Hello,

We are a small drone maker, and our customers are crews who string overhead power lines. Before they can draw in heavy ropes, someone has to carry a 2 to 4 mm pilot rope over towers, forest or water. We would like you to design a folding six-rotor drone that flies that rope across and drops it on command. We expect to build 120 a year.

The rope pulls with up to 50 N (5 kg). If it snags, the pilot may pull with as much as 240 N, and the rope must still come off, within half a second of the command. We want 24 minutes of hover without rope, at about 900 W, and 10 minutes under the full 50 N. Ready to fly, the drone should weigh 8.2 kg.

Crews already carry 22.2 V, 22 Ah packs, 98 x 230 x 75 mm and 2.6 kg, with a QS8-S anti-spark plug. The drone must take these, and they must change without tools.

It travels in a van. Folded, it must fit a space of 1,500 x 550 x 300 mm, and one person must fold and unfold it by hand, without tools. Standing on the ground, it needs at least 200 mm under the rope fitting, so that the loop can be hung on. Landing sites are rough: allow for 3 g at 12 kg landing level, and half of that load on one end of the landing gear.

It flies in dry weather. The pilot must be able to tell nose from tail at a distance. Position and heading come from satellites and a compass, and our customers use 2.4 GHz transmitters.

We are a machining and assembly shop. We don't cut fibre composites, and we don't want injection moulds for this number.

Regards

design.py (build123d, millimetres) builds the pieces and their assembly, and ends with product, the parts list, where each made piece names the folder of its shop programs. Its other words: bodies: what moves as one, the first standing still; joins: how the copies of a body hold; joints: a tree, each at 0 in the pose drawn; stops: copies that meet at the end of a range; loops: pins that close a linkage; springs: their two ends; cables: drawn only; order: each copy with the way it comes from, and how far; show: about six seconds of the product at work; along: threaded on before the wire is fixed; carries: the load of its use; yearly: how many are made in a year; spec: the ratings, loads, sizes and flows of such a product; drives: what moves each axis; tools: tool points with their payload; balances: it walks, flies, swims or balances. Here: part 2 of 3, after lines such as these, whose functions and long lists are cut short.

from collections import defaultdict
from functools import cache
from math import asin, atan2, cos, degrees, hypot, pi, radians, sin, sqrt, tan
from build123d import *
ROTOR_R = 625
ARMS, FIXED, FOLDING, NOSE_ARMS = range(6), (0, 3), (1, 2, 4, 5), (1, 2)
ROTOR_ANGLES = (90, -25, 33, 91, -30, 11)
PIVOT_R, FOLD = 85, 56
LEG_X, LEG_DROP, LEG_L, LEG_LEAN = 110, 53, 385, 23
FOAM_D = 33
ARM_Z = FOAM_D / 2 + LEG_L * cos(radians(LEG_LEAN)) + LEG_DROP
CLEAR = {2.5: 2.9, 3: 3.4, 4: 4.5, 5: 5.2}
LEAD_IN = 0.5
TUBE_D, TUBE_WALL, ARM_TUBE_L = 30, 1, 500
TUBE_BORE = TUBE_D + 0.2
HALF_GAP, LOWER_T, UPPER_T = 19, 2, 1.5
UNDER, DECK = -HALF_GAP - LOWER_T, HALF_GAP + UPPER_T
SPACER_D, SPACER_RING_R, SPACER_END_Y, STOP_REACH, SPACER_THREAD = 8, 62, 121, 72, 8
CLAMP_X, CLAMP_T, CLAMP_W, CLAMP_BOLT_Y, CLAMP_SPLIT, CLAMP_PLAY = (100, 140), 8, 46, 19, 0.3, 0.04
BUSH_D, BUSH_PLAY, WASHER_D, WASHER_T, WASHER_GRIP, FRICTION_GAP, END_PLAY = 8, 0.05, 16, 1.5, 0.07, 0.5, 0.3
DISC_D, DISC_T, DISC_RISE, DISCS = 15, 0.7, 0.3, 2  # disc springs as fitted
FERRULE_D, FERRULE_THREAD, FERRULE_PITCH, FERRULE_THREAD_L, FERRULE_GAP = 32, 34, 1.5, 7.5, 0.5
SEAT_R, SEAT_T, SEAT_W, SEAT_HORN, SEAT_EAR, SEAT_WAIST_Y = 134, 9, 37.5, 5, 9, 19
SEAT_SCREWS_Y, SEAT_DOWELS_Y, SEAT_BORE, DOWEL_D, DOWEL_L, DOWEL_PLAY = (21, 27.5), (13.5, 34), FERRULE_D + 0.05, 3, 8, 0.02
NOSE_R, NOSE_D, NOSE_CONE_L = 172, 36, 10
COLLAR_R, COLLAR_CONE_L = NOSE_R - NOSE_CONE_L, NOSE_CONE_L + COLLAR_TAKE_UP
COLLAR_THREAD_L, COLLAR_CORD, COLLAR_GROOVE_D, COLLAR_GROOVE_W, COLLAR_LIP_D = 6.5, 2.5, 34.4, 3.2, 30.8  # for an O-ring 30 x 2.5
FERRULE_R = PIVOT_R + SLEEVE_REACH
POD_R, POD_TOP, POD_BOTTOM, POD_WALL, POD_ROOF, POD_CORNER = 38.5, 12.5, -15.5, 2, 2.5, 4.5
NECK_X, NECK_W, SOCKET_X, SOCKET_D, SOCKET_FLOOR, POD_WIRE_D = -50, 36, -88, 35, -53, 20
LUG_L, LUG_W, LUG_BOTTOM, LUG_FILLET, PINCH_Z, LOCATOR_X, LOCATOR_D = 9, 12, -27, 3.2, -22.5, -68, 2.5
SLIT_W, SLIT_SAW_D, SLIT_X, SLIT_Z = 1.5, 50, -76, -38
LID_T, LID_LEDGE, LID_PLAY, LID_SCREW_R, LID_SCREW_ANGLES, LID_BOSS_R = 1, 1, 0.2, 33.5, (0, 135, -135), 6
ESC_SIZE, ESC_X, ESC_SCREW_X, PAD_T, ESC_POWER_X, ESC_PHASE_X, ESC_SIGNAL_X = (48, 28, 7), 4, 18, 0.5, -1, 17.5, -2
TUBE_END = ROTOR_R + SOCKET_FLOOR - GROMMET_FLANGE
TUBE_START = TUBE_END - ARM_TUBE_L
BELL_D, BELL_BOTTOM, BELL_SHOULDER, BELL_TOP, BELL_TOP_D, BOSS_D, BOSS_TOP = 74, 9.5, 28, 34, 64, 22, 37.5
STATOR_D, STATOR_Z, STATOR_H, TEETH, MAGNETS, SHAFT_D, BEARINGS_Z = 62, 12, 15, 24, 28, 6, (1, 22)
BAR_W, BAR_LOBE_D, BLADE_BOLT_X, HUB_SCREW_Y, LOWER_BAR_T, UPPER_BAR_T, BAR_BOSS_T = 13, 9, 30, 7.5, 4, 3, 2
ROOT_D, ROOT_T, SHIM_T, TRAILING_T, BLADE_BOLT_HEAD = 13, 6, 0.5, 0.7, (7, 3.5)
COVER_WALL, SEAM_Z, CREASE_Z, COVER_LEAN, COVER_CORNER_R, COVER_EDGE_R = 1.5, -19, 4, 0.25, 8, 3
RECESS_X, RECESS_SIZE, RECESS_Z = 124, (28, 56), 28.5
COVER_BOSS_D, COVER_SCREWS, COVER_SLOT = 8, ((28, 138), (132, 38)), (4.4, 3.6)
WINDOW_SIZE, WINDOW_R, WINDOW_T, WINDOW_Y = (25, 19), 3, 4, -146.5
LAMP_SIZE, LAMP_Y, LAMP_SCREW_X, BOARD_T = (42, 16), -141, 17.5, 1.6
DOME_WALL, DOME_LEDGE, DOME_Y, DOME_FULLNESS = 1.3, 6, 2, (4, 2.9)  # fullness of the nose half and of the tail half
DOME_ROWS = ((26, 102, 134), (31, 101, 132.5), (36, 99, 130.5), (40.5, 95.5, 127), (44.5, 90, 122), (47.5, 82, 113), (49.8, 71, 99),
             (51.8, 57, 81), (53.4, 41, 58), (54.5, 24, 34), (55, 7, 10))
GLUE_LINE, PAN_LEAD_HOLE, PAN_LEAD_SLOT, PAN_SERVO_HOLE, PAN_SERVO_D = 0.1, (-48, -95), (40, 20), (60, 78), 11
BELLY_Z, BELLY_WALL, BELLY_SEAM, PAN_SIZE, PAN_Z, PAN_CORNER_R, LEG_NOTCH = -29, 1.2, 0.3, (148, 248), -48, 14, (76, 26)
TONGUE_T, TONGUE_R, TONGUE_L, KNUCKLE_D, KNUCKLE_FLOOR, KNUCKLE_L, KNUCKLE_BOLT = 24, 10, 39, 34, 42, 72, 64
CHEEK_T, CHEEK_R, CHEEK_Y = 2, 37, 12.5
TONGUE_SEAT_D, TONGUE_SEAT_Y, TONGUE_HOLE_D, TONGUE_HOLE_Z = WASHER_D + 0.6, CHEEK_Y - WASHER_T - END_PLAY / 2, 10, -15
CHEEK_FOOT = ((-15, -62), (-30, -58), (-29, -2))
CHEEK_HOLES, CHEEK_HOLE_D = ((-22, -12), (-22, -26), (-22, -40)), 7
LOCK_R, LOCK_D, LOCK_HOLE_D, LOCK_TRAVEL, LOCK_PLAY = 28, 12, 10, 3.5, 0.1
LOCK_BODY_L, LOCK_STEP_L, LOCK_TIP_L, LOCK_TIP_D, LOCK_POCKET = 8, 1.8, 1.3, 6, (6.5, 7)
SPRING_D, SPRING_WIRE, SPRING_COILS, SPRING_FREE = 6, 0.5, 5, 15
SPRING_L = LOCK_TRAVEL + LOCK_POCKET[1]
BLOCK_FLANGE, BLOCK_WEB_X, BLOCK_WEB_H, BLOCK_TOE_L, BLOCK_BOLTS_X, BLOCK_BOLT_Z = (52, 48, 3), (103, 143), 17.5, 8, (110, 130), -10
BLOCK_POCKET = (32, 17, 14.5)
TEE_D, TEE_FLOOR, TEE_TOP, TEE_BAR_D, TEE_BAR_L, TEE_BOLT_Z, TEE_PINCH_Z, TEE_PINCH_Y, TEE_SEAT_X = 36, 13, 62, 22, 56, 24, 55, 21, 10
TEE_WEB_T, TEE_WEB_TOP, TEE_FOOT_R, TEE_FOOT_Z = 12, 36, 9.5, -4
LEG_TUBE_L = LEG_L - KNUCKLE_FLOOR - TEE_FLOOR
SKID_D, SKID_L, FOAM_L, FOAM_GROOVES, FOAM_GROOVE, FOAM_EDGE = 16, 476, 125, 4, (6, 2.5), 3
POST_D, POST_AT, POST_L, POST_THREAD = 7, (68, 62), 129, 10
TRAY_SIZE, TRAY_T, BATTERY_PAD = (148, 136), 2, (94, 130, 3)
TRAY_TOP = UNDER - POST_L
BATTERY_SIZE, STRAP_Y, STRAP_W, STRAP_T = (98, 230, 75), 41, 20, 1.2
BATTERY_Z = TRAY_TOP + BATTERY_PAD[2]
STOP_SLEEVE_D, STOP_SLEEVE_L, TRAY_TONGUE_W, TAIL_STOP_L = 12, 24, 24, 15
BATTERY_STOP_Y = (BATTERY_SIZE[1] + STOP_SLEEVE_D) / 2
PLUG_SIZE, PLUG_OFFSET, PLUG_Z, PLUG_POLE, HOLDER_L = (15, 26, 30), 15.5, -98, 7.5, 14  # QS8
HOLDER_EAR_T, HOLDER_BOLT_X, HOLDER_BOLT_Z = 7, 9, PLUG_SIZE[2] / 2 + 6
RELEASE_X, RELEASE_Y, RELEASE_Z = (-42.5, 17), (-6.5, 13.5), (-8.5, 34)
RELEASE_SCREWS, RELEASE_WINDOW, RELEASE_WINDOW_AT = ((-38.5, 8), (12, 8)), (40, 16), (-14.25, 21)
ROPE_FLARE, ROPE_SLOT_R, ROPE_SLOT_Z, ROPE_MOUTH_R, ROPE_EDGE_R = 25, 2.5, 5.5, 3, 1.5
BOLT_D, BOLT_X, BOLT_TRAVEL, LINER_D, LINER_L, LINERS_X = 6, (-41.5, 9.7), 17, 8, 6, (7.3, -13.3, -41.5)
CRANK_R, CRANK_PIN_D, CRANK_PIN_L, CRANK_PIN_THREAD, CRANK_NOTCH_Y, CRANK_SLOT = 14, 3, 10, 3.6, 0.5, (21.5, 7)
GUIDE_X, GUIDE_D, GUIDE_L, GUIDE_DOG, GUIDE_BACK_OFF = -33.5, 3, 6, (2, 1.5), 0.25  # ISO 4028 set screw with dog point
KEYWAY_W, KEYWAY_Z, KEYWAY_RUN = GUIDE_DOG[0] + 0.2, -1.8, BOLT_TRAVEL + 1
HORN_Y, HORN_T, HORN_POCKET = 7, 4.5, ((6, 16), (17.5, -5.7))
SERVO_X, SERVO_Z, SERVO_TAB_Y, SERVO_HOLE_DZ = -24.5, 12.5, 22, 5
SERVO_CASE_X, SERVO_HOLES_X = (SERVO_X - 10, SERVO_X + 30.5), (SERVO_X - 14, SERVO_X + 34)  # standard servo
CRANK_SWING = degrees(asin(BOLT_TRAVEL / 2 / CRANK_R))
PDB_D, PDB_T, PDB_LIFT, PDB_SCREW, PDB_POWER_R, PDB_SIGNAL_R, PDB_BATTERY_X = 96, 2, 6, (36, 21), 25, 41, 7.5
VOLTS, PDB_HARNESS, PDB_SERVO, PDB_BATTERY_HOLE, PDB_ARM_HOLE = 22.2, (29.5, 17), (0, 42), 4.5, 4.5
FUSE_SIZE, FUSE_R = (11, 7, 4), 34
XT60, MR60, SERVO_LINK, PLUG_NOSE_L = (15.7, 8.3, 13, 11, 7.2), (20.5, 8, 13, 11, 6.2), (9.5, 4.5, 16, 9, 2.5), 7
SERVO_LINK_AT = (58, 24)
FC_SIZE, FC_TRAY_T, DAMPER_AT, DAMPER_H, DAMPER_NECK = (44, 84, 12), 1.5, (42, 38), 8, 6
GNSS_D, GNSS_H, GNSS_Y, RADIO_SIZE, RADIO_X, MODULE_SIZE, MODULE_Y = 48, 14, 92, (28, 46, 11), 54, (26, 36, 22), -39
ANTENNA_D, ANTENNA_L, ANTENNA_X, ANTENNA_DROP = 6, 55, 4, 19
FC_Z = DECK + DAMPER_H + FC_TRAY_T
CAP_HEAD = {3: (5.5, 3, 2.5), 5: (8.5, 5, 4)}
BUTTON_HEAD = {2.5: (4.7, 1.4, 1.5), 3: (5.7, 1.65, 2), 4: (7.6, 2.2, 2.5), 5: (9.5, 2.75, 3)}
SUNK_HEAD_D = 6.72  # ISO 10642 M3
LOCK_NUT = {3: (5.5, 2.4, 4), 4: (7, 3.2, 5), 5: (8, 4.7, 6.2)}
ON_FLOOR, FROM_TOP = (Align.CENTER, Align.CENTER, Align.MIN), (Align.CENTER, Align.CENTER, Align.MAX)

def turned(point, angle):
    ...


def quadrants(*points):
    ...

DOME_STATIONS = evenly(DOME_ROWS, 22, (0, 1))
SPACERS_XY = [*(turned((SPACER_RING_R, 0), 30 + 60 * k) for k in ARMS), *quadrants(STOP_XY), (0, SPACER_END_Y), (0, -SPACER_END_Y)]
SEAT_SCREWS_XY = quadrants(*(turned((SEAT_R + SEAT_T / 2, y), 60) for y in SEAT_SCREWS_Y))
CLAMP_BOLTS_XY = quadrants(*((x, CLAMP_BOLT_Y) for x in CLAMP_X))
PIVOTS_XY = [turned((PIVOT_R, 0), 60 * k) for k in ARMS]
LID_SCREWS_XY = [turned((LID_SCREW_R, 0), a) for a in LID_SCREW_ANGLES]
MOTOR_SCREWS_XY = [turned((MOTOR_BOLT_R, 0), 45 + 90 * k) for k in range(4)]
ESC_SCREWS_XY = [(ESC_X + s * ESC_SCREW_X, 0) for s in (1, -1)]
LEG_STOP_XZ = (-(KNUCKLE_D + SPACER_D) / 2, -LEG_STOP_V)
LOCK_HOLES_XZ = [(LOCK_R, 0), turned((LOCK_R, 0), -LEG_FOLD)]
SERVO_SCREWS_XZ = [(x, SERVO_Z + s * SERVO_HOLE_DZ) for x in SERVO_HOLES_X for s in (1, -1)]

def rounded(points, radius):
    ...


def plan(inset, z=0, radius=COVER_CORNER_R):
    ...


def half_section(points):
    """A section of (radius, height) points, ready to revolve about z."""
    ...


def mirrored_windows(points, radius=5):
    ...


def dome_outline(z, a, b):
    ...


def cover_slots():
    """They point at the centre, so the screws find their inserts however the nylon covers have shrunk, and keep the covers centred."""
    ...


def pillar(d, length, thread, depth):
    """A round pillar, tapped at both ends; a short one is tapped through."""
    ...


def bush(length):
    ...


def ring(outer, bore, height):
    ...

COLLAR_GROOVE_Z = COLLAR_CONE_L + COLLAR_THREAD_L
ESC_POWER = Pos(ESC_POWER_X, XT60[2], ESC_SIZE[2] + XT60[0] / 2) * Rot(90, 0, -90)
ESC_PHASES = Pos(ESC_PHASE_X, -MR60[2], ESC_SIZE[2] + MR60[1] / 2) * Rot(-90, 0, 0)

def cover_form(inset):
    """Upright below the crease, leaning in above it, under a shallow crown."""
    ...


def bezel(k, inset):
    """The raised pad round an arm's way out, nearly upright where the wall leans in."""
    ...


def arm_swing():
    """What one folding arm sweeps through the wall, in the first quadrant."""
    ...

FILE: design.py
@cache
def make_body_cover():
    outside, (rim, a, b), w = cover_form(0), DOME_ROWS[0], COVER_WALL
    tail = Plane.XZ.offset(-WINDOW_Y).shift_origin((0, WINDOW_Y, CREASE_Z))
    with BuildPart() as room:
        add(cover_form(w))
        add([bezel(k, w) for k in ARMS])
        extrude(dome_outline(rim - w, a + 0.3 + w, b + 0.3 + w), 30, dir=(0, 0, 1), mode=Mode.SUBTRACT)
        with Locations((RECESS_X, 0, RECESS_Z - w), (-RECESS_X, 0, RECESS_Z - w)):
            Box(RECESS_SIZE[0] + 2 * w, RECESS_SIZE[1] + 2 * w, 20, align=ON_FLOOR, mode=Mode.SUBTRACT)
        with Locations(*((x, y, SEAM_Z - 5) for x, y in quadrants(*COVER_SCREWS))):
            Cylinder(COVER_BOSS_D / 2, 70, align=ON_FLOOR, mode=Mode.SUBTRACT)
        with Locations(tail):
            with Locations((0, 0, -2)):
                Box(WINDOW_SIZE[0] + 4, WINDOW_SIZE[1] + 4, 10, align=ON_FLOOR, mode=Mode.SUBTRACT)
            with Locations((LAMP_SCREW_X, 0, WINDOW_Y - LAMP_Y), (-LAMP_SCREW_X, 0, WINDOW_Y - LAMP_Y)):
                Cylinder(2.7, 15, align=ON_FLOOR, mode=Mode.SUBTRACT)
    with BuildPart() as p:
        add(outside)
        add([bezel(k, 0) for k in ARMS])
        add(room.part, mode=Mode.SUBTRACT)
        # rebate and opening for the dome
        extrude(dome_outline(rim - GLUE_LINE, a + 0.3, b + 0.3), 30, dir=(0, 0, 1), mode=Mode.SUBTRACT)
        extrude(dome_outline(rim - w - 1, a - DOME_LEDGE, b - DOME_LEDGE), 10, dir=(0, 0, 1), mode=Mode.SUBTRACT)
        with BuildSketch(Plane.XY.offset(RECESS_Z)):
            with Locations((RECESS_X, 0), (-RECESS_X, 0)):
                RectangleRounded(*RECESS_SIZE, 2)
        extrude(amount=15, mode=Mode.SUBTRACT)
        # ways for the arms, open downward
        for swing in mirrored_windows(arm_swing(), 0):
            extrude(Pos(0, 0, SEAM_Z - 1) * swing, FERRULE_THREAD / 2 + 1.8 - SEAM_Z, dir=(0, 0, 1), mode=Mode.SUBTRACT)
        for k in ARMS:
            with BuildSketch(Plane.YZ.rotated((0, 0, 60 * k)).offset(SEAT_R + 12)):
                with Locations((0, -15)):
                    SlotCenterToCenter(30, (NOSE_D if k in FOLDING else TUBE_D) + 1.6, rotation=90)
            extrude(amount=25, mode=Mode.SUBTRACT)
        # status window, lamp board and inserts
        with BuildSketch(tail):
            RectangleRounded(WINDOW_SIZE[0] + 0.4, WINDOW_SIZE[1] + 0.4, WINDOW_R)
        extrude(amount=10, mode=Mode.SUBTRACT)
        with BuildSketch(tail):
            RectangleRounded(WINDOW_SIZE[0] - 4, WINDOW_SIZE[1] - 4, 1.5)
        extrude(amount=-3, mode=Mode.SUBTRACT)
        with Locations(*(Pos(s * LAMP_SCREW_X, LAMP_Y, CREASE_Z) * Rot(90, 0, 0) for s in (1, -1))):
            Cylinder(0.9, 6.5, align=ON_FLOOR, mode=Mode.SUBTRACT)
        with Locations(*((x, y, SEAM_Z) for x, y in quadrants(*COVER_SCREWS))):
            Cylinder(2, 9, align=ON_FLOOR, mode=Mode.SUBTRACT)
    return p.part


def dome_form(inset):
    faces = []
    for k, (z, a, b) in enumerate(DOME_STATIONS):
        below, above = DOME_STATIONS[max(k - 1, 0)], DOME_STATIONS[min(k + 1, len(DOME_STATIONS) - 1)]
        slope = atan2(above[0] - below[0], below[1] - above[1])
        faces.append(dome_outline(z - inset * cos(slope), a - inset * sin(slope), b - inset * sin(slope)))
    with BuildPart() as p:
        loft(faces)
    return p.part


@cache
def make_dome():
    with BuildPart() as p:
        add(dome_form(0))
        add(dome_form(DOME_WALL), mode=Mode.SUBTRACT)
    return p.part


def belly_form(inset):
    with BuildPart() as p:
        floor, top = BELLY_Z + inset, SEAM_Z - BELLY_SEAM + inset
        loft([plan(2.5 + inset, floor), plan(inset, BELLY_Z + 4 + inset / 2), plan(inset, top)], ruled=True)
        sections = []
        for z, side, end in ((PAN_Z + inset, 1, 6), (floor, 0, 0)):
            with BuildSketch(Plane.XY.offset(z), mode=Mode.PRIVATE) as pan:
                RectangleRounded(PAN_SIZE[0] - 2 * (side + inset), PAN_SIZE[1] - 2 * (end + inset), PAN_CORNER_R - inset)
            sections.append(pan.sketch)
        loft(sections, ruled=True)
    return p.part


@cache
def make_belly_cover():
    screws = [(x, y, BELLY_Z) for x, y in quadrants(*COVER_SCREWS)]
    with BuildPart() as p:
        add(belly_form(0))
        add(belly_form(BELLY_WALL), mode=Mode.SUBTRACT)
        with Locations(*screws):
            Cylinder(4.6, UNDER - BELLY_Z, align=ON_FLOOR)
            Cylinder(3.3, 4, align=ON_FLOOR, mode=Mode.SUBTRACT)
        with BuildSketch(Plane.XY.offset(BELLY_Z)):
            add(cover_slots())
        extrude(amount=UNDER - BELLY_Z, mode=Mode.SUBTRACT)
        with BuildSketch(Plane.XY.offset(PAN_Z)):
            with Locations((LEG_NOTCH[0] + 50, 0), (-LEG_NOTCH[0] - 50, 0)):
                RectangleRounded(100, 2 * LEG_NOTCH[1], 4)
        extrude(amount=40, mode=Mode.SUBTRACT)
        with Locations(*((x, y, PAN_Z) for x, y in quadrants(POST_AT))):
            Cylinder(POST_D / 2 + 0.3, 4, mode=Mode.SUBTRACT)
        with Locations((*PAN_SERVO_HOLE, PAN_Z)):
            Cylinder(PAN_SERVO_D / 2, 4, mode=Mode.SUBTRACT)
        with BuildSketch(Plane.XY.offset(PAN_Z)):
            with Locations(PAN_LEAD_HOLE):
                RectangleRounded(*PAN_LEAD_SLOT, 6)
        extrude(amount=2, both=True, mode=Mode.SUBTRACT)
    return p.part


@cache
def make_lead_grommet():
    """Lines the pan's slot, and is slit to go round the battery leads once their plug has passed."""
    length, width = PAN_LEAD_SLOT
    with BuildPart() as p:
        with BuildSketch():
            RectangleRounded(length, width, 6)
        extrude(amount=BELLY_WALL)
        with BuildSketch(Plane.XY.offset(BELLY_WALL), Plane.XY.offset(-1.5)):
            RectangleRounded(length + 2.4, width + 2.4, 7.2)
        extrude(amount=1.5)
        with BuildSketch():
            RectangleRounded(length - 5, width - 5, 3.5)
        extrude(amount=5, both=True, mode=Mode.SUBTRACT)
    return p.part


@cache
def make_servo_grommet():
    r, top = PAN_SERVO_D / 2, BELLY_WALL
    with BuildPart() as p:
        revolve(half_section([(1.5, -1.5), (r + 1.2, -1.5), (r + 1.2, 0), (r, 0), (r, top), (r + 1.2, top), (r + 1.2, top + 1.5), (1.5, top + 1.5)]), Axis.Z)
    return p.part


@cache
def make_status_window():
    with BuildPart() as p:
        with BuildSketch():
            RectangleRounded(*WINDOW_SIZE, WINDOW_R)
        extrude(amount=WINDOW_T)
    return p.part


# ================================================================ legs
@cache
def make_leg_block():
    """Hangs under the lower plate on the fixed arm's clamp bolts; x is measured from the body's centre."""
    length, width, thick = BLOCK_FLANGE
    x0, x1 = BLOCK_WEB_X
    with BuildPart() as p:
        with BuildSketch():
            with Locations((sum(CLAMP_X) / 2, 0)):
                RectangleRounded(length, width, 5)
            with Locations(*(c for c in CLAMP_BOLTS_XY if c[0] > 0)):
                Circle(CLEAR[3] / 2, mode=Mode.SUBTRACT)
        extrude(amount=-thick)
        with Locations(((x0 + x1) / 2, 0, 0)):
            Box(x1 - x0, 2 * CHEEK_Y, BLOCK_WEB_H, align=FROM_TOP)
        with Locations((x1 - BLOCK_TOE_L / 2, 0, 0)):
            Box(BLOCK_TOE_L, 2 * CHEEK_Y, LEG_DROP - TONGUE_R + UNDER, align=FROM_TOP)
        with BuildSketch():
            with Locations(((x0 + x1) / 2 - 1, 0)):
                RectangleRounded(*BLOCK_POCKET[:2], 4.5)
        extrude(amount=-BLOCK_POCKET[2], mode=Mode.SUBTRACT)
        with Locations(*((x, 0, BLOCK_BOLT_Z) for x in BLOCK_BOLTS_X)):
            Cylinder(2.05, 30, rotation=(90, 0, 0), mode=Mode.SUBTRACT)
    return p.part


@cache
def make_leg_cheek():
    """Origin on the hinge, y up. A lock pin snaps into one of two reamed holes; a landing presses their walls with 27 MPa."""
    top, foot = LEG_DROP + UNDER - BLOCK_FLANGE[2], CHEEK_FOOT[0][0]
    knee = turned((foot, -sqrt(CHEEK_R ** 2 - foot ** 2)), LEG_LEAN)
    with BuildPart() as p:
        with BuildSketch() as s:
            with BuildLine():
                Polyline(knee, *(turned(c, LEG_LEAN) for c in CHEEK_FOOT), (-14, top), (CHEEK_R, top), (CHEEK_R, 0))
                RadiusArc((CHEEK_R, 0), knee, CHEEK_R)
            make_face()
            fillet([v for v in s.vertices() if hypot(v.X - CHEEK_R, v.Y) > 1], 3)
            Circle(CLEAR[5] / 2, mode=Mode.SUBTRACT)
            with Locations(*LOCK_HOLES_XZ):
                Circle(LOCK_HOLE_D / 2, mode=Mode.SUBTRACT)
            with Locations(*((x - LEG_X, LEG_DROP + UNDER + BLOCK_BOLT_Z) for x in BLOCK_BOLTS_X)):
                Circle(2.1, mode=Mode.SUBTRACT)
            with Locations(turned(LEG_STOP_XZ, LEG_LEAN)):
                Circle(CLEAR[3] / 2, mode=Mode.SUBTRACT)
            with Locations(*(turned(c, LEG_LEAN) for c in CHEEK_HOLES)):
                Circle(CHEEK_HOLE_D / 2, mode=Mode.SUBTRACT)
        extrude(amount=CHEEK_T, dir=(0, 0, 1))
    return p.part


LOCK_FLOOR = CHEEK_Y - LOCK_BODY_L - LOCK_TRAVEL


@cache
def make_leg_knuckle():
    with BuildPart() as p:
        with BuildSketch(Plane.XZ):
            Circle(TONGUE_R)
            Rectangle(2 * TONGUE_R, TONGUE_L, align=(Align.CENTER, Align.MAX))
        extrude(amount=TONGUE_T / 2, both=True)
        bore = TUBE_BORE / 2
        revolve(half_section([(0, -TONGUE_L), (KNUCKLE_D / 2, -TONGUE_L), (KNUCKLE_D / 2, LEAD_IN - KNUCKLE_L), (KNUCKLE_D / 2 - LEAD_IN, -KNUCKLE_L),
                              (bore + LEAD_IN, -KNUCKLE_L), (bore, LEAD_IN - KNUCKLE_L), (bore, -KNUCKLE_FLOOR), (0, -KNUCKLE_FLOOR)]), Axis.Z)
        Cylinder(BUSH_D / 2, 40, rotation=(90, 0, 0), mode=Mode.SUBTRACT)
        with Locations((0, 0, TONGUE_HOLE_Z)):
            Cylinder(TONGUE_HOLE_D / 2, 40, rotation=(90, 0, 0), mode=Mode.SUBTRACT)
        for side in (1, -1):
            with Locations(Pos(0, side * TONGUE_SEAT_Y, 0) * Rot(-90 * side, 0, 0)):
                Cylinder(TONGUE_SEAT_D / 2, WASHER_T, align=ON_FLOOR, mode=Mode.SUBTRACT)
            with Locations(Pos(0, side * LOCK_FLOOR, -LOCK_R) * Rot(-90 * side, 0, 0)):
                Cylinder(LOCK_D / 2, TONGUE_T / 2, align=ON_FLOOR, mode=Mode.SUBTRACT)
        with Locations((0, 0, -KNUCKLE_BOLT)):
            Cylinder(1.55, 40, rotation=(0, 90, 0), mode=Mode.SUBTRACT)
    return p.part


@cache
def make_leg_bush():
    return bush(2 * CHEEK_Y)


@cache
def make_leg_stop():
    return pillar(SPACER_D, 2 * CHEEK_Y, 3, SPACER_THREAD)


LOCK_PIN_OUTSIDE = [(LOCK_TIP_D / 2, LOCK_STEP_L + LOCK_TIP_L), ((LOCK_HOLE_D - LOCK_PLAY) / 2, LOCK_STEP_L), ((LOCK_HOLE_D - LOCK_PLAY) / 2, 0),
                    ((LOCK_D - BUSH_PLAY) / 2, 0), ((LOCK_D - BUSH_PLAY) / 2, 0.3 - LOCK_BODY_L), ((LOCK_D - BUSH_PLAY) / 2 - 0.3, -LOCK_BODY_L)]


@cache
def make_lock_pin():
    """z = 0 is the shoulder that bears on the cheek. Thumb and finger press a leg's two pins in, and their cones ride under the cheeks."""
    d, depth = LOCK_POCKET
    with BuildPart() as p:
        revolve(half_section([(0, LOCK_STEP_L + LOCK_TIP_L), *LOCK_PIN_OUTSIDE, (d / 2, -LOCK_BODY_L), (d / 2, depth - LOCK_BODY_L), (0, depth - LOCK_BODY_L)]), Axis.Z)
    return p.part


def make_lock_spring():
    return ring(SPRING_D, SPRING_D - 2 * SPRING_WIRE, SPRING_L)


LEG_TUBE_HOLES_Z = (TEE_BOLT_Z - TEE_FLOOR, LEG_L - TEE_FLOOR - KNUCKLE_BOLT)


@cache
def make_leg_tube():
    with BuildPart() as p:
        add(ring(TUBE_D, TUBE_D - 2 * TUBE_WALL, LEG_TUBE_L))
        with Locations(*((0, 0, z) for z in LEG_TUBE_HOLES_Z)):
            Cylinder(1.55, 40, rotation=(0, 90, 0), mode=Mode.SUBTRACT)
    return p.part


@cache
def make_skid_tee():
    """Origin on the skid's axis, which is y; z up the leg. Two webs carry a landing on one end of the skid, 42 N m, at 8 MPa.

    The socket's cone runs out inside the bar, so the seats of the skid's bolt and nut are open below.
    """
    r, bore, half = TEE_D / 2, TUBE_D / 2 + 0.1, TEE_BAR_L / 2
    with BuildPart() as p:
        revolve(half_section([(0, TEE_FOOT_Z), (TEE_FOOT_R, TEE_FOOT_Z), (r, TEE_FLOOR - 4), (r, TEE_TOP), (0, TEE_TOP)]), Axis.Z)
        Cylinder(TEE_BAR_D / 2, TEE_BAR_L, rotation=(90, 0, 0))
        extrude(Plane.YZ * rounded([(-half, 0), (half, 0), (half, TEE_BAR_D / 2), (r - 2, TEE_WEB_TOP), (2 - r, TEE_WEB_TOP), (-half, TEE_BAR_D / 2)], 0), TEE_WEB_T / 2, both=True)
        with BuildSketch(Plane.YZ):
            with Locations((TEE_PINCH_Y - 4, TEE_PINCH_Z)):
                SlotCenterToCenter(8, 10)
        extrude(amount=5, both=True)
        with Locations((0, 0, TEE_FLOOR)):
            Cylinder(bore, TEE_TOP, align=ON_FLOOR, mode=Mode.SUBTRACT)
        with Locations((0, 0, TEE_TOP)):
            Cone(bore, bore + LEAD_IN, LEAD_IN, align=FROM_TOP, mode=Mode.SUBTRACT)
        Cylinder(SKID_D / 2 + 0.1, TEE_BAR_L, rotation=(90, 0, 0), mode=Mode.SUBTRACT)
        with Locations((0, TEE_PINCH_Y, TEE_TOP)):
            Box(SLIT_W, 16, TEE_TOP - TEE_WEB_TOP, align=FROM_TOP, mode=Mode.SUBTRACT)
        with Locations((0, TEE_PINCH_Y, TEE_PINCH_Z), (0, 0, TEE_BOLT_Z), (0, 0, 0)):
            Cylinder(CLEAR[3] / 2, 40, rotation=(0, 90, 0), mode=Mode.SUBTRACT)
        with Locations(*(Pos(0, 0, z) * Rot(0, a, 0) * Pos(0, 0, x) for z, x in ((0, TEE_SEAT_X), (TEE_BOLT_Z, KNUCKLE_D / 2)) for a in (90, -90))):
            Cylinder(3.8, 10, align=ON_FLOOR, mode=Mode.SUBTRACT)
    return p.part


@cache
def make_skid_tube():
    with BuildPart() as p:
        Cylinder(SKID_D / 2, SKID_L)
        Cylinder(SKID_D / 2 - TUBE_WALL, SKID_L, mode=Mode.SUBTRACT)
        Cylinder(1.55, 40, rotation=(0, 90, 0), mode=Mode.SUBTRACT)
    return p.part


FOAM_BORE = SKID_D - 1.5
FOAM_GROOVES_Z = [FOAM_L * (k + 1) / (FOAM_GROOVES + 1) for k in range(FOAM_GROOVES)]


@cache
def make_foam_sleeve():
    """A ribbed foam grip that cushions the landing."""
    r, (width, depth) = FOAM_D / 2, FOAM_GROOVE
    grooves = [(r - d, z + h) for z in FOAM_GROOVES_Z for d, h in ((0, -width / 2), (depth, -width / 4), (depth, width / 4), (0, width / 2))]
    with BuildPart() as p:
        revolve(half_section([(FOAM_BORE / 2, 0), (r - FOAM_EDGE, 0), (r, FOAM_EDGE), *grooves, (r, FOAM_L - FOAM_EDGE), (r - FOAM_EDGE, FOAM_L), (FOAM_BORE / 2, FOAM_L)]), Axis.Z)
    return p.part


@cache
def make_skid_plug():
    bore = SKID_D / 2 - TUBE_WALL
    with BuildPart() as p:
        revolve(half_section([(bore - 2, -12), (bore - 0.5, -12), (bore + 0.02, -11), (bore + 0.02, 0), (10, 0), (10, 4), (0, 4), (0, 1), (bore - 2, 1)]), Axis.Z)
        fillet(p.edges().filter_by(GeomType.CIRCLE).sort_by(Axis.Z)[-1], 2.5)
    return p.part


# ================================================================ battery carrier
@cache
def make_carrier_post():
    return pillar(POST_D, POST_L, 4, POST_THREAD)


@cache
def make_tail_stop():
    """Stands behind the pack, and is low enough for the pack to be lifted over it under the belly."""
    return pillar(SPACER_D, TAIL_STOP_L, 3, SPACER_THREAD)


@cache
def make_battery_tray():
    """The pack slides in up to the stop on the nose tongue, which sets the balance and holds it nose down and when the rope snags.

    A low post on the tail tongue keeps it from sliding out again.
    """
    with BuildPart() as p:
        with BuildSketch() as s:
            RectangleRounded(*TRAY_SIZE, 6)
            SlotOverall(2 * BATTERY_STOP_Y + TRAY_TONGUE_W - 8, TRAY_TONGUE_W, rotation=90)
            fillet([v for v in s.vertices() if abs(abs(v.Y) - TRAY_SIZE[1] / 2) < 0.01 and abs(v.X) < TRAY_TONGUE_W], 6)
            with Locations((0, BATTERY_STOP_Y), (0, -BATTERY_STOP_Y)):
                Circle(CLEAR[3] / 2, mode=Mode.SUBTRACT)
            with Locations(*quadrants(POST_AT)):
                Circle(CLEAR[4] / 2, mode=Mode.SUBTRACT)
            with Locations(*quadrants((BATTERY_SIZE[0] / 2 + 1.2, STRAP_Y))):
                RectangleRounded(3, STRAP_W + 3, 1, mode=Mode.SUBTRACT)
            with Locations(*quadrants((22, 38))):
                RectangleRounded(36, 40, 6, mode=Mode.SUBTRACT)
        extrude(amount=TRAY_T)
        with Locations(*((x, y, TRAY_T) for x, y in RELEASE_SCREWS)):
            CounterSinkHole(CLEAR[3] / 2, SUNK_HEAD_D / 2, counter_sink_angle=90)
    return p.part


@cache
def make_battery_pad():
    with BuildPart() as p:
        with BuildSketch():
            RectangleRounded(*BATTERY_PAD[:2], 5)
        extrude(amount=BATTERY_PAD[2])
    return p.part


@cache
def make_battery():
    """A cased pack with a test button and four charge lamps at its tail end."""
    width, length, height = BATTERY_SIZE
    with BuildPart() as p:
        Box(width, length, height, align=ON_FLOOR)
        fillet(p.edges(), 3)
        with BuildSketch(Plane.XZ.offset(length / 2)):
            with Locations((-21, 43)):
                Circle(3.5)
            with Locations((10, 43)):
                with GridLocations(8, 1, 4, 1):
                    Circle(1.3)
        extrude(amount=-1, mode=Mode.SUBTRACT)
        with Locations((-21, 0.7 - length / 2, 43)):
            Cylinder(2.7, 2, rotation=(90, 0, 0))
    return p.part


@cache
def make_battery_strap():
    width, _, height = BATTERY_SIZE
    low = -BATTERY_PAD[2] - TRAY_T
    with BuildPart() as p:
        with BuildSketch(Plane.XZ):
            for grow, mode in ((STRAP_T, Mode.ADD), (0, Mode.SUBTRACT)):
                with Locations((0, low - grow)):
                    RectangleRounded(width + 2 * grow, height - low + 2 * grow, 0.3 + 2 * grow, align=(Align.CENTER, Align.MIN), mode=mode)
        extrude(amount=STRAP_W / 2, both=True)
    return p.part


@cache
def plug_half(socket):
    """One half of the QS8 pair; they meet at y = 0, and the shroud's two cut corners key them."""
    width, length, height = PLUG_SIZE
    with BuildPart() as p:
        with BuildSketch(Plane.XZ):
            RectangleRounded(width, height, 2)
        extrude(amount=-length if socket else length - 4)
        with BuildSketch(Plane.XZ) as shroud:
            wall = 2.5 if socket else 2.46
            Rectangle(width - wall, height - wall)
            chamfer(shroud.vertices().group_by(Axis.Y)[0], 2.5)
        extrude(amount=-12, mode=Mode.SUBTRACT if socket else Mode.ADD)
    return p.part


@cache
def make_plug_holder():
    """Two slit collars, one on the post, which is its origin, and one round the plug."""
    width, _, height = PLUG_SIZE
    with BuildPart() as p:
        with BuildSketch():
            Circle(POST_D / 2 + 2)
            with Locations((-PLUG_OFFSET + 1, 0)):
                RectangleRounded(width + 6.4, HOLDER_L, 2)
            Rectangle(HOLDER_BOLT_X + 4, HOLDER_EAR_T, align=(Align.MIN, Align.CENTER))
            Circle(POST_D / 2 + 0.15, mode=Mode.SUBTRACT)
            Rectangle(HOLDER_BOLT_X + 5, SLIT_W, align=(Align.MIN, Align.CENTER), mode=Mode.SUBTRACT)
        extrude(amount=height / 2 + 2.2, both=True)
        with Locations((-PLUG_OFFSET, 0, 0)):
            Box(HOLDER_EAR_T, HOLDER_L, HOLDER_BOLT_Z + 4, align=ON_FLOOR)
            Box(SLIT_W, HOLDER_L, HOLDER_BOLT_Z + 4, align=ON_FLOOR, mode=Mode.SUBTRACT)
        with Locations(Pos(HOLDER_BOLT_X, 0, 0) * Rot(90, 0, 0), Pos(-PLUG_OFFSET, 0, HOLDER_BOLT_Z) * Rot(0, 90, 0)):
            Cylinder(CLEAR[3] / 2, HOLDER_EAR_T, mode=Mode.SUBTRACT)
        with BuildSketch(Plane.XZ):
            with Locations((-PLUG_OFFSET, 0)):
                RectangleRounded(width + 0.3, height + 0.3, 2)
        extrude(amount=HOLDER_L, both=True, mode=Mode.SUBTRACT)
    return p.part


# ================================================================ rope release: origin on the bolt's axis, under the centre of mass
CRANK_X, KEYWAY_X = SERVO_X + BOLT_TRAVEL / 2, GUIDE_X + BOLT_TRAVEL / 2


def release_outline():
    """As (x, z). The rope's slot flares, so that a loop that is pulled to one side slides off its wall."""
    (x0, x1), (z0, z1), flare = RELEASE_X, RELEASE_Z, radians(ROPE_FLARE)
    apex = ROPE_SLOT_Z + ROPE_SLOT_R / sin(flare)
    mouth = (apex - z0) * tan(flare)
    with BuildSketch() as s:
        add(rounded([(x0, z0), (-mouth, z0), (0, apex), (mouth, z0), (x1, z0), (x1, z1), (x0, z1)], 0))
        fillet([v for v in s.vertices() if abs(v.X) < 0.01], ROPE_SLOT_R)
        fillet([v for v in s.vertices() if abs(abs(v.X) - mouth) < 0.01], ROPE_MOUTH_R)
    return s.sketch


def release_window():
    with BuildSketch() as s:
        with Locations(RELEASE_WINDOW_AT):
            RectangleRounded(*RELEASE_WINDOW, 4.5)
    return s.sketch


def crank_slot():
    with BuildSketch() as s:
        with Locations((SERVO_X, 0)):
            RectangleRounded(*CRANK_SLOT, 2)
    return s.sketch


def horn_pocket():
    return rounded([(SERVO_X + s * x, z) for s, corners in ((1, HORN_POCKET), (-1, HORN_POCKET[::-1])) for x, z in corners], 4.5)


@cache
def make_release_body():
    """The horn works in a pocket, out of the rope's reach."""
    (x0, x1), (y0, y1), top = RELEASE_X, RELEASE_Y, RELEASE_Z[1]
    back, floor = Plane.XZ.offset(-y1), Plane.XZ.offset(1 - HORN_Y)
    with BuildPart() as p:
        extrude(back * release_outline(), y1 - y0, dir=(0, -1, 0))
        rims = [edge for face in p.faces().filter_by(Axis.Y) for edge in face.edges()]
        fillet([edge for edge in rims if edge.center().Z < ROPE_SLOT_Z + ROPE_SLOT_R + 0.1], ROPE_EDGE_R)
        # two posts for the servo's tabs
        with BuildSketch(back):
            for a, b in ((x0, SERVO_CASE_X[0] - 0.5), (SERVO_CASE_X[1] + 0.5, x1)):
                with Locations((a, top)):
                    Rectangle(b - a, top - SERVO_Z + 2 * SERVO_HOLE_DZ, align=(Align.MIN, Align.MAX))
        extrude(amount=y1 - SERVO_TAB_Y)
        extrude(back * release_window(), y1 - y0, dir=(0, -1, 0), mode=Mode.SUBTRACT)
        extrude(floor * horn_pocket(), SERVO_TAB_Y, dir=(0, 1, 0), mode=Mode.SUBTRACT)
        extrude(floor * crank_slot(), HORN_Y - 2, dir=(0, -1, 0), mode=Mode.SUBTRACT)
        Cylinder(LINER_D / 2, 100, rotation=(0, 90, 0), mode=Mode.SUBTRACT)
        with Locations(*(Pos(x, SERVO_TAB_Y, z) * Rot(90, 0, 0) for x, z in SERVO_SCREWS_XZ)):
            Cylinder(1.5, 9, align=ON_FLOOR, mode=Mode.SUBTRACT)
            Cylinder(1.25, 11, align=ON_FLOOR, mode=Mode.SUBTRACT)
        with Locations(*((x, y, top) for x, y in RELEASE_SCREWS)):
            Cylinder(1.5, 10, align=FROM_TOP, mode=Mode.SUBTRACT)
            Cylinder(1.25, 12.5, align=FROM_TOP, mode=Mode.SUBTRACT)
        with Locations((GUIDE_X, 0, 0)):
            Cylinder(GUIDE_D / 2, -RELEASE_Z[0], align=FROM_TOP, mode=Mode.SUBTRACT)
    return p.part


@cache
def make_release_bolt():
    """The guide screw's dog runs in the keyway underneath, and keeps the cross slot square to the crank pin."""
    with BuildPart() as p:
        with BuildSketch(Plane.YZ.offset(BOLT_X[0])):
            Circle((BOLT_D - BUSH_PLAY) / 2)
        extrude(amount=BOLT_X[1] - BOLT_X[0])
        chamfer(p.edges().filter_by(GeomType.CIRCLE), LEAD_IN)
        with Locations((CRANK_X, CRANK_NOTCH_Y, 0)):
            Box(CRANK_PIN_D + 0.2, BOLT_D, BOLT_D, align=(Align.CENTER, Align.MIN, Align.CENTER), mode=Mode.SUBTRACT)
        with BuildSketch(Plane.XY.offset(KEYWAY_Z)):
            with Locations((KEYWAY_X, 0)):
                SlotCenterToCenter(KEYWAY_RUN, KEYWAY_W)
        extrude(amount=-BOLT_D / 2, mode=Mode.SUBTRACT)
    return p.part


@cache
def make_servo_case():
    x0, x1 = SERVO_CASE_X
    with BuildPart() as p:
        with BuildSketch(Plane.XZ.offset(8 - SERVO_TAB_Y)):
            with Locations(((x0 + x1) / 2, SERVO_Z)):
                RectangleRounded(x1 - x0, 20, 1.5)
        extrude(amount=-36)
        with BuildSketch(Plane.XZ.offset(-SERVO_TAB_Y)):
            with Locations(((x0 + x1) / 2, SERVO_Z)):
                RectangleRounded(55, 18, 1.5)
            with Locations(*SERVO_SCREWS_XZ):
                Circle(CLEAR[3] / 2, mode=Mode.SUBTRACT)
        extrude(amount=-2.5)
        with Locations((SERVO_X, SERVO_TAB_Y - 8, SERVO_Z)):
            Cylinder(3, 16, rotation=(90, 0, 0), mode=Mode.SUBTRACT)
    return p.part

@cache
def make_servo_horn():
    """The output shaft with its aluminium horn: z along the shaft, the horn along x."""
    with BuildPart() as p:
        with BuildSketch():
            Circle(5)
            with Locations((CRANK_R / 2, 0)):
                SlotCenterToCenter(CRANK_R, 7)
            with Locations((CRANK_R, 0)):
                Circle(CRANK_PIN_D / 2, mode=Mode.SUBTRACT)
        extrude(amount=HORN_T)
        Cylinder(2.97, 15, align=ON_FLOOR)
    return p.part


# ================================================================ electronics
@cache
def make_distribution_board():
    with BuildPart() as p:
        with BuildSketch():
            Circle(PDB_D / 2)
            with Locations(*quadrants(PDB_SCREW)):
                Circle(1.6, mode=Mode.SUBTRACT)
            with Locations((PDB_BATTERY_X, 0), (-PDB_BATTERY_X, 0)):
                Circle(PDB_BATTERY_HOLE / 2, mode=Mode.SUBTRACT)
            with Locations(*(turned((PDB_POWER_R, s * XT60[4] / 2), 60 * k) for k in ARMS for s in (1, -1))):
                Circle(PDB_ARM_HOLE / 2, mode=Mode.SUBTRACT)
        extrude(amount=PDB_T)
    return p.part


@cache
def make_arm_fuse():
    with BuildPart() as p:
        Box(*FUSE_SIZE, align=ON_FLOOR)
    return p.part


@cache
def make_lamp_board():
    with BuildPart() as p:
        with BuildSketch():
            Rectangle(*LAMP_SIZE)
            with Locations((LAMP_SCREW_X, 0), (-LAMP_SCREW_X, 0)):
                Circle(1.25, mode=Mode.SUBTRACT)
        extrude(amount=BOARD_T)
    return p.part


@cache
def make_controller_tray():
    with BuildPart() as p:
        with BuildSketch():
            RectangleRounded(*FC_SIZE[:2], 4)
            with Locations((0, DAMPER_AT[1]), (0, -DAMPER_AT[1])):
                SlotCenterToCenter(2 * DAMPER_AT[0], 14)
            RectangleRounded(24, 50, 6, mode=Mode.SUBTRACT)
            with Locations(*quadrants(DAMPER_AT)):
                Circle(DAMPER_NECK / 2, mode=Mode.SUBTRACT)
        extrude(amount=FC_TRAY_T)
    return p.part


@cache
def make_damper():
    """A hollow rubber ball with a buttoned neck at each end."""
    neck, top = DAMPER_NECK / 2, DAMPER_H + FC_TRAY_T
    with BuildPart() as p:
        revolve(half_section([(1.5, -UPPER_T - 1.5), (neck, -UPPER_T - 1.5), (neck + 0.7, -UPPER_T), (neck, -UPPER_T), (neck, 0), (4.5, 0), (6, 2.5), (6, DAMPER_H - 2.5),
                              (4.5, DAMPER_H), (neck, DAMPER_H), (neck, top), (neck + 0.7, top), (neck, top + 1.5), (1.5, top + 1.5)]), Axis.Z)
    return p.part


@cache
def boxed_unit(size, *sockets):
    """A cased electronic unit; each socket is (x, y, size in x, size in y), half way up."""
    with BuildPart() as p:
        Box(*size, align=ON_FLOOR)
        fillet(p.edges().filter_by(Axis.Z), 3)
        chamfer(p.edges().group_by(Axis.Z)[-1], 1)
        for x, y, dx, dy in sockets:
            with Locations((x, y, size[2] / 2)):
                Box(dx, dy, 4.5, mode=Mode.SUBTRACT)
    return p.part


def make_flight_controller():
    x, y = FC_SIZE[0] / 2, FC_SIZE[1] / 2
    return boxed_unit(FC_SIZE, (0, y, 12, 2), (x, PDB_HARNESS[1], 2, 14), (-x, -PDB_HARNESS[1], 2, 9), (x, 0, 2, 8), (-x, 0, 2, 8), (0, -y, 8, 2))


@cache
def make_radio():
    """It hangs upside down in the plastic pan, where its antenna is clear of the plates and sees the ground past the battery."""
    end = RADIO_SIZE[1] / 2
    with BuildPart() as p:
        add(boxed_unit(RADIO_SIZE, (0, end, 9, 2)))
        with Locations((-ANTENNA_X, 6 - end, 1)):
            Cylinder(ANTENNA_D / 2 + 1, ANTENNA_DROP + 3, align=ON_FLOOR)
        with Locations(Pos(-ANTENNA_X, 6 - end, ANTENNA_DROP) * Rot(90, 0, 0)):
            Cylinder(ANTENNA_D / 2, ANTENNA_L, align=ON_FLOOR)
    return p.part


def make_power_module():
    return boxed_unit(MODULE_SIZE)


@cache
def make_satellite_receiver():
    with BuildPart() as p:
        Cylinder(GNSS_D / 2, GNSS_H, align=ON_FLOOR)
        fillet(p.edges().sort_by(Axis.Z)[-1], 4)
    return p.part


# ================================================================ standard parts
@cache
def socket_screw(d, length, button=True):
    head, height, key = (BUTTON_HEAD if button else CAP_HEAD)[d]
    with BuildPart() as p:
        crown = [(head / 2, 0.15 * height), (0.43 * head, 0.55 * height), (key * 0.65, height)] if button else [(head / 2, height - 0.3), (head / 2 - 0.3, height)]
        revolve(half_section([(0, -length), (0.38 * d, -length), (d / 2, 0.12 * d - length), (d / 2, 0), (head / 2, 0), *crown, (0, height)]), Axis.Z)
        with BuildSketch(Plane.XY.offset(height)):
            RegularPolygon(key / 2, 6, major_radius=False)
        extrude(amount=-0.55 * height, mode=Mode.SUBTRACT)
    return p.part


@cache
def sunk_screw(d, length):
    with BuildPart() as p:
        revolve(half_section([(0, -length), (0.38 * d, -length), (d / 2, 0.12 * d - length), (d / 2, (d - SUNK_HEAD_D) / 2), (SUNK_HEAD_D / 2, 0), (0, 0)]), Axis.Z)
        with BuildSketch():
            RegularPolygon(1, 6, major_radius=False)
        extrude(amount=-1.1, mode=Mode.SUBTRACT)
    return p.part


@cache
def lock_nut(d):
    flats, hexagon, height = LOCK_NUT[d]
    with BuildPart() as p:
        with BuildSketch():
            RegularPolygon(flats / 2, 6, major_radius=False)
        extrude(amount=hexagon)
        Cylinder(0.46 * flats, height, align=ON_FLOOR)
        Cylinder(d / 2, height, align=ON_FLOOR, mode=Mode.SUBTRACT)
    return p.part


@cache
def tapping_screw(d, length):
    with BuildPart() as p:
        revolve(half_section([(0, -length), (0.2, -length), (d / 2, 0.8 * d - length), (d / 2, 0), (0.95 * d, 0), (0.95 * d, 0.48 * d), (0.63 * d, 0.83 * d), (0, 0.83 * d)]), Axis.Z)
    return p.part


@cache
def insert(d, length):
    with BuildPart() as p:
        Cylinder((d + 1) / 2, length, align=FROM_TOP)
        Cylinder(d / 2, length, align=FROM_TOP, mode=Mode.SUBTRACT)
    return p.part


@cache
def dowel(d, length):
    with BuildPart() as p:
        Cylinder(d / 2, length, align=ON_FLOOR)
        chamfer(p.edges().filter_by(GeomType.CIRCLE), d / 10)
    return p.part


@cache
def headless_screw(d, length):
    """The slot is in the plain end."""
    with BuildPart() as p:
        Cylinder(d / 2, length, align=ON_FLOOR)
        chamfer(p.edges().filter_by(GeomType.CIRCLE), 0.3)
        Box(d, 0.5, 1, align=ON_FLOOR, mode=Mode.SUBTRACT)
    return p.part


@cache
def dog_screw(d, length, dog_d, dog_l):
    """A set screw that stands on its dog point."""
    with BuildPart() as p:
        with Locations((0, 0, length)):
            Cylinder(d / 2, length - dog_l, align=FROM_TOP)
        chamfer(p.edges().filter_by(GeomType.CIRCLE), d / 10)
        Cylinder(dog_d / 2, dog_l, align=ON_FLOOR)
        with BuildSketch(Plane.XY.offset(length)):
            RegularPolygon(d / 4, 6, major_radius=False)
        extrude(amount=-2, mode=Mode.SUBTRACT)
    return p.part


# ================================================================ where each copy stands, and on which body
AT, BODIES, OF = defaultdict(list), {"frame": []}, defaultdict(list)
UP, DOWN, FLIP = (0, 0, 1), (0, 0, -1), Rot(180, 0, 0)
TO_X, TO_Y, FROM_X, FROM_Y = Rot(0, 90, 0), Rot(-90, 0, 0), Rot(0, -90, 0), Rot(90, 0, 0)  # turn a piece's z that way


def place(piece, body, unit, *locations):
    """Copies of a piece on a body; OF[piece, unit] names them by the arm or leg that they belong to, or None for the rest."""
    for location in locations:
        AT[piece].append(location)
        name = f"{piece}-{len(AT[piece])}"
        BODIES.setdefault(body, []).append(name)
        OF[piece, unit].append(name)


def point(frame, x=0, y=0, z=0):
    return list((frame * Pos(x, y, z)).position)


def heading(frame, x, y, z):
    return [round(v, 6) for v in (Vector(*point(frame, x, y, z)) - frame.position).normalized()]


def spots(frame, points, z, turn=Pos()):
    return [frame * Pos(x, y, z) * turn for x, y in points]


CENTRE = Pos(0, 0, ARM_Z)
ARM = [CENTRE * Rot(0, 0, 60 * k) for k in ARMS]
HAND = {k: 1 if k in (1, 4) else -1 for k in FOLDING}  # +1: the arm folds toward its own -y
POD = [arm * Pos(ROTOR_R, 0, 0) for arm in ARM]
MOTOR = [pod * Pos(0, 0, POD_TOP) for pod in POD]
ROTOR = [MOTOR[k] * Rot(0, 0, ROTOR_ANGLES[k] - 60 * k) for k in ARMS]
ROOT_Z = BOSS_TOP + LOWER_BAR_T + SHIM_T + ROOT_T / 2
BLADE = {(k, s): ROTOR[k] * Rot(0, 0, a) * Pos(BLADE_BOLT_X, 0, ROOT_Z) for k in ARMS for s, a in (("a", 0), ("b", 180))}
SIDES = {"right": ARM[0], "left": ARM[3]}
HINGE = {side: arm * Pos(LEG_X, 0, -LEG_DROP) for side, arm in SIDES.items()}
LEG = {side: hinge * Rot(0, -LEG_LEAN, 0) for side, hinge in HINGE.items()}
LOCK = {side: {n: leg * Rot(0, 0, a) * Pos(0, LOCK_FLOOR, -LOCK_R) * TO_Y for n, a in ((1, 180), (2, 0))} for side, leg in LEG.items()}
RELEASE = CENTRE * Pos(0, 0, TRAY_TOP - TRAY_T - RELEASE_Z[1])
HORN = RELEASE * Pos(SERVO_X, HORN_Y, SERVO_Z) * TO_Y * Rot(0, 0, 90 - CRANK_SWING)
HOLDER = CENTRE * Pos(-POST_AT[0], -POST_AT[1], PLUG_Z)
PLUG = HOLDER * Pos(-PLUG_OFFSET, -HOLDER_L / 2 - 1, 0)
LAMP = CENTRE * Pos(0, LAMP_Y + BOARD_T, CREASE_Z) * FROM_Y
PDB_TOP = PDB_LIFT + PDB_T - HALF_GAP
ARM_SOCKETS = [arm * Pos(PDB_POWER_R, 0, PDB_TOP) * Rot(0, 0, 90) for arm in ARM]
ESC_Z = POD_BOTTOM + LID_T + PAD_T
LINK = CENTRE * Pos(*SERVO_LINK_AT, TRAY_TOP - TRAY_T - SERVO_LINK[1] / 2) * TO_Y
RADIO = {"Radio receiver": CENTRE, "Telemetry radio": CENTRE * Rot(0, 0, 180)}
EARS = [HOLDER * Pos(HOLDER_BOLT_X, 0, 0) * FROM_Y, HOLDER * Pos(-PLUG_OFFSET, 0, HOLDER_BOLT_Z) * FROM_X]


def arm_body(k):
    return f"arm {k + 1}" if k in FOLDING else "frame"


def spin(k):
    return "CCW" if k % 2 else "CW"


def pod_name(k):
    return "Nose pod" if k in NOSE_ARMS else "Pod"


for piece, locations in {
    "Lower plate": [CENTRE * Pos(0, 0, UNDER)],
    "Upper plate": [CENTRE * Pos(0, 0, HALF_GAP)],
    "Spacer": spots(CENTRE, SPACERS_XY, -HALF_GAP),
    "Lower frame screw": spots(CENTRE, SPACERS_XY + SEAT_SCREWS_XY, UNDER, FLIP),
    "Upper frame screw": spots(CENTRE, SPACERS_XY + SEAT_SCREWS_XY, DECK),
    "Clamp bolt": spots(CENTRE, CLAMP_BOLTS_XY, DECK),
    "Clamp nut": spots(CENTRE, CLAMP_BOLTS_XY, UNDER - BLOCK_FLANGE[2], FLIP),
    "Arm bolt": spots(CENTRE, PIVOTS_XY, DECK),
    "Arm nut": [CENTRE * Pos(*PIVOTS_XY[k], UNDER - (DISCS * DISC_T + DISC_RISE if k in FOLDING else 0)) * FLIP for k in ARMS],
    "Disc spring": [at for n in range(DISCS) for at in spots(CENTRE, [PIVOTS_XY[k] for k in FOLDING], UNDER - n * DISC_T, FLIP)],
    "Body cover": [CENTRE],
    "Dome": [CENTRE],
    "Belly cover": [CENTRE],
    "Lead grommet": [CENTRE * Pos(*PAN_LEAD_HOLE, PAN_Z)],
    "Servo grommet": [CENTRE * Pos(*PAN_SERVO_HOLE, PAN_Z)],
    "Cover insert": spots(CENTRE, quadrants(*COVER_SCREWS), SEAM_Z, FLIP),
    "Cover screw": spots(CENTRE, quadrants(*COVER_SCREWS), BELLY_Z + 4, FLIP),
    "Status window": [CENTRE * Pos(0, WINDOW_Y, CREASE_Z) * FROM_Y],
    "Lamp board": [LAMP],
    "Lamp screw": spots(LAMP, [(LAMP_SCREW_X, 0), (-LAMP_SCREW_X, 0)], 0, FLIP),
    "Carrier post": spots(CENTRE, quadrants(POST_AT), TRAY_TOP),
    "Post screw": spots(CENTRE, quadrants(POST_AT), -HALF_GAP),
    "Tray screw": spots(CENTRE, quadrants(POST_AT), TRAY_TOP - TRAY_T, FLIP),
    "Battery tray": [CENTRE * Pos(0, 0, TRAY_TOP - TRAY_T)],
    "Battery stop": [CENTRE * Pos(0, BATTERY_STOP_Y, TRAY_TOP)],
    "Tail stop": [CENTRE * Pos(0, -BATTERY_STOP_Y, TRAY_TOP)],
    "Stop sleeve": [CENTRE * Pos(0, BATTERY_STOP_Y, TRAY_TOP)],
    "Stop screw": spots(CENTRE, [(0, BATTERY_STOP_Y), (0, -BATTERY_STOP_Y)], TRAY_TOP - TRAY_T, FLIP),
    "Battery pad": [CENTRE * Pos(0, 0, TRAY_TOP)],
    "Battery": [CENTRE * Pos(0, 0, BATTERY_Z)],
    "Battery strap": spots(CENTRE, [(0, STRAP_Y), (0, -STRAP_Y)], BATTERY_Z),
    "Plug holder": [HOLDER],
    "Holder bolt": [ear * Pos(0, 0, HOLDER_EAR_T / 2) for ear in EARS],
    "Holder nut": [ear * Pos(0, 0, -HOLDER_EAR_T / 2) * FLIP for ear in EARS],
    "Frame plug": [PLUG],
    "Battery plug": [PLUG],
    "Release body": [RELEASE],
    "Release liner": [RELEASE * Pos(x, 0, 0) * TO_X for x in LINERS_X],
    "Release screw": spots(CENTRE, RELEASE_SCREWS, TRAY_TOP),
    "Guide screw": [RELEASE * Pos(GUIDE_X, 0, KEYWAY_Z - GUIDE_BACK_OFF) * FLIP],
    "Servo socket": [LINK],
    "Servo plug": [LINK],
    "Servo case": [RELEASE],
    "Servo screw": [RELEASE * Pos(x, SERVO_TAB_Y + 2.5, z) * TO_Y for x, z in SERVO_SCREWS_XZ],
    "Distribution board": [CENTRE * Pos(0, 0, PDB_TOP - PDB_T)],
    "Arm socket": ARM_SOCKETS,
    "Arm plug": ARM_SOCKETS,
    "Arm fuse": [arm * Pos(FUSE_R, 0, PDB_TOP) * Rot(0, 0, 90) for arm in ARM],
    "Board spacer": spots(CENTRE, quadrants(PDB_SCREW), -HALF_GAP),
    "Board screw": spots(CENTRE, quadrants(PDB_SCREW), PDB_TOP),
    "Board nut": spots(CENTRE, quadrants(PDB_SCREW), UNDER, FLIP),
    "Power module": [CENTRE * Pos(0, MODULE_Y, UNDER) * FLIP],
    "Damper": spots(CENTRE, quadrants(DAMPER_AT), DECK),
    "Controller tray": [CENTRE * Pos(0, 0, DECK + DAMPER_H)],
    "Flight controller": [CENTRE * Pos(0, 0, FC_Z)],
    "Satellite receiver": [CENTRE * Pos(0, GNSS_Y, DECK)],
    **{radio: [frame * Pos(-RADIO_X, 0, UNDER) * FLIP] for radio, frame in RADIO.items()},
}.items():
    place(piece, "frame", None, *locations)
place("Servo horn", "servo horn", None, HORN)
place("Crank pin", "servo horn", None, HORN * Pos(CRANK_R, 0, CRANK_NOTCH_Y + 0.3 - HORN_Y))
place("Release bolt", "release bolt", None, RELEASE)

for k in ARMS:
    arm, pod, body, rotor = ARM[k], POD[k], arm_body(k), f"rotor {k + 1}"
    place("Arm tube", body, k, arm * Pos(TUBE_START, 0, 0))
    place("Grommet", body, k, arm * Pos(TUBE_START, 0, 0) * TO_X, arm * Pos(TUBE_END, 0, 0) * FROM_X)
    if k in FOLDING:
        place("Arm seat", "frame", k, arm * Pos(SEAT_R, 0, 0) * Rot(90 - 90 * HAND[k], 0, 0) * TO_X)
        place("Seat dowel", "frame", k, *spots(arm, [(SEAT_R + SEAT_T / 2, HAND[k] * y) for y in SEAT_DOWELS_Y], UNDER))
        place("Arm bush", "frame", k, arm * Pos(PIVOT_R, 0, FRICTION_GAP / 2 - HALF_GAP))
        place("Pivot sleeve", body, k, arm * Pos(PIVOT_R, 0, 0) * TO_X)
        place("Thrust washer", "frame", k, arm * Pos(PIVOT_R, 0, -HALF_GAP), arm * Pos(PIVOT_R, 0, HALF_GAP - WASHER_T))
        place("Lock collar", f"collar {k + 1}", k, arm * Pos(COLLAR_R, 0, 0) * TO_X)
        place("Collar ring", f"collar {k + 1}", k, arm * Pos(COLLAR_R + COLLAR_GROOVE_Z + COLLAR_GROOVE_W / 2, 0, 0) * TO_X)
        place("Arm ferrule", body, k, arm * Pos(FERRULE_R, 0, 0) * TO_X)
    else:
        place("Arm pin", "frame", k, arm * Pos(PIVOT_R, 0, -HALF_GAP))
        place("Clamp half", "frame", k, *(arm * Rot(a, 0, 0) * Pos(x - CLAMP_T / 2, 0, 0) * Location(Plane.YZ) for a in (180, 0) for x in CLAMP_X))
    place(pod_name(k), body, k, pod)
    place("Pinch screw", body, k, pod * Pos(SOCKET_X + LUG_L / 2, LUG_W / 2, PINCH_Z) * TO_Y)
    place("Locating screw", body, k, pod * Pos(LOCATOR_X, 0, SOCKET_D / 2))
    place("Pod lid", body, k, pod * Pos(0, 0, POD_BOTTOM))
    place("Lid screw", body, k, *spots(pod, LID_SCREWS_XY, POD_BOTTOM, FLIP))
    place("Thermal pad", body, k, pod * Pos(0, 0, POD_BOTTOM + LID_T))
    place("Speed controller", body, k, pod * Pos(0, 0, ESC_Z))
    place("Controller plug", body, k, pod * Pos(0, 0, ESC_Z) * ESC_POWER)
    place("Motor plug", body, k, pod * Pos(0, 0, ESC_Z) * ESC_PHASES)
    place("Controller screw", body, k, *spots(pod, ESC_SCREWS_XY, POD_BOTTOM, FLIP))
    place("Motor screw", body, k, *spots(pod, MOTOR_SCREWS_XY, POD_TOP - POD_ROOF, FLIP))
    for piece in ("Motor base", "Motor stator", "Motor winding"):
        place(piece, body, k, MOTOR[k])
    for piece in ("Motor bell", "Motor magnets", "Motor shaft"):
        place(piece, rotor, k, ROTOR[k])
    place("Motor bearing outer ring", body, k, *(MOTOR[k] * Pos(0, 0, z) for z in BEARINGS_Z))
    place("Motor bearing inner ring", rotor, k, *(ROTOR[k] * Pos(0, 0, z) for z in BEARINGS_Z))
    place(f"{spin(k)} lower bar", rotor, k, ROTOR[k] * Pos(0, 0, BOSS_TOP + LOWER_BAR_T) * FLIP)
    place("Hub screw", rotor, k, *spots(ROTOR[k], [(0, HUB_SCREW_Y), (0, -HUB_SCREW_Y)], BOSS_TOP + LOWER_BAR_T))
    place(f"{spin(k)} upper bar", rotor, k, ROTOR[k] * Pos(0, 0, ROOT_Z + ROOT_T / 2 + SHIM_T))
    for s in "ab":
        place(f"{spin(k)} blade", f"blade {k + 1}{s}", k, BLADE[k, s])
        place("Blade pin", rotor, k, BLADE[k, s] * Pos(0, 0, BOSS_TOP - ROOT_Z))
        place("Blade shim", rotor, k, BLADE[k, s] * Pos(0, 0, -ROOT_T / 2 - SHIM_T))
        place("Blade wave washer", rotor, k, BLADE[k, s] * Pos(0, 0, ROOT_T / 2))
        place("Blade bolt", rotor, k, BLADE[k, s] * Pos(0, 0, ROOT_T / 2 + SHIM_T + UPPER_BAR_T))

for side, arm in SIDES.items():
    hinge, leg, body, out = HINGE[side], LEG[side], f"{side} leg", CHEEK_Y + CHEEK_T
    tee = leg * Pos(0, 0, -LEG_L)
    place("Leg block", "frame", side, arm * Pos(0, 0, UNDER))
    place("Leg cheek", "frame", side, *(hinge * Pos(0, y, 0) * FROM_Y for y in (-CHEEK_Y, out)))
    place("Cheek bolt", "frame", side, *(arm * Pos(x, -out, UNDER + BLOCK_BOLT_Z) * FROM_Y for x in BLOCK_BOLTS_X))
    place("Cheek nut", "frame", side, *(arm * Pos(x, out, UNDER + BLOCK_BOLT_Z) * TO_Y for x in BLOCK_BOLTS_X))
    stop = leg * Pos(LEG_STOP_XZ[0], 0, LEG_STOP_XZ[1])
    place("Leg stop", "frame", side, stop * Pos(0, -CHEEK_Y, 0) * TO_Y)
    place("Stop screw", "frame", side, stop * Pos(0, -out, 0) * FROM_Y, stop * Pos(0, out, 0) * TO_Y)
    place("Leg bush", "frame", side, hinge * Pos(0, -CHEEK_Y, 0) * TO_Y)
    place("Thrust washer", "frame", side, *(hinge * Pos(0, y, 0) * TO_Y for y in (-CHEEK_Y, CHEEK_Y - WASHER_T)))
    place("Leg bolt", "frame", side, hinge * Pos(0, -out, 0) * FROM_Y)
    place("Leg nut", "frame", side, hinge * Pos(0, out, 0) * TO_Y)
    place("Leg knuckle", body, side, leg)
    for n, lock in LOCK[side].items():
        place("Lock spring", body, side, lock)
        place("Lock pin", f"{side} lock pin {n}", side, lock * Pos(0, 0, CHEEK_Y - LOCK_FLOOR))
    place("Leg tube", body, side, tee * Pos(0, 0, TEE_FLOOR))
    for at in (leg * Pos(0, 0, -KNUCKLE_BOLT), tee * Pos(0, 0, TEE_BOLT_Z)):
        place("Cross bolt", body, side, at * Pos(-KNUCKLE_D / 2, 0, 0) * FROM_X)
        place("Cross nut", body, side, at * Pos(KNUCKLE_D / 2, 0, 0) * TO_X)
    place("Skid tee", body, side, tee)
    place("Tee pinch bolt", body, side, tee * Pos(5, TEE_PINCH_Y, TEE_PINCH_Z) * TO_X)
    place("Skid bolt", body, side, tee * Pos(-TEE_SEAT_X, 0, 0) * FROM_X)
    place("Tee nut", body, side, tee * Pos(-5, TEE_PINCH_Y, TEE_PINCH_Z) * FROM_X, tee * Pos(TEE_SEAT_X, 0, 0) * TO_X)
    place("Skid tube", body, side, tee * TO_Y)
    place("Foam sleeve", body, side, *(tee * turn * Pos(0, 0, SKID_L / 2 - FOAM_L) for turn in (TO_Y, FROM_Y)))
    place("Skid plug", body, side, *(tee * turn * Pos(0, 0, SKID_L / 2) for turn in (TO_Y, FROM_Y)))
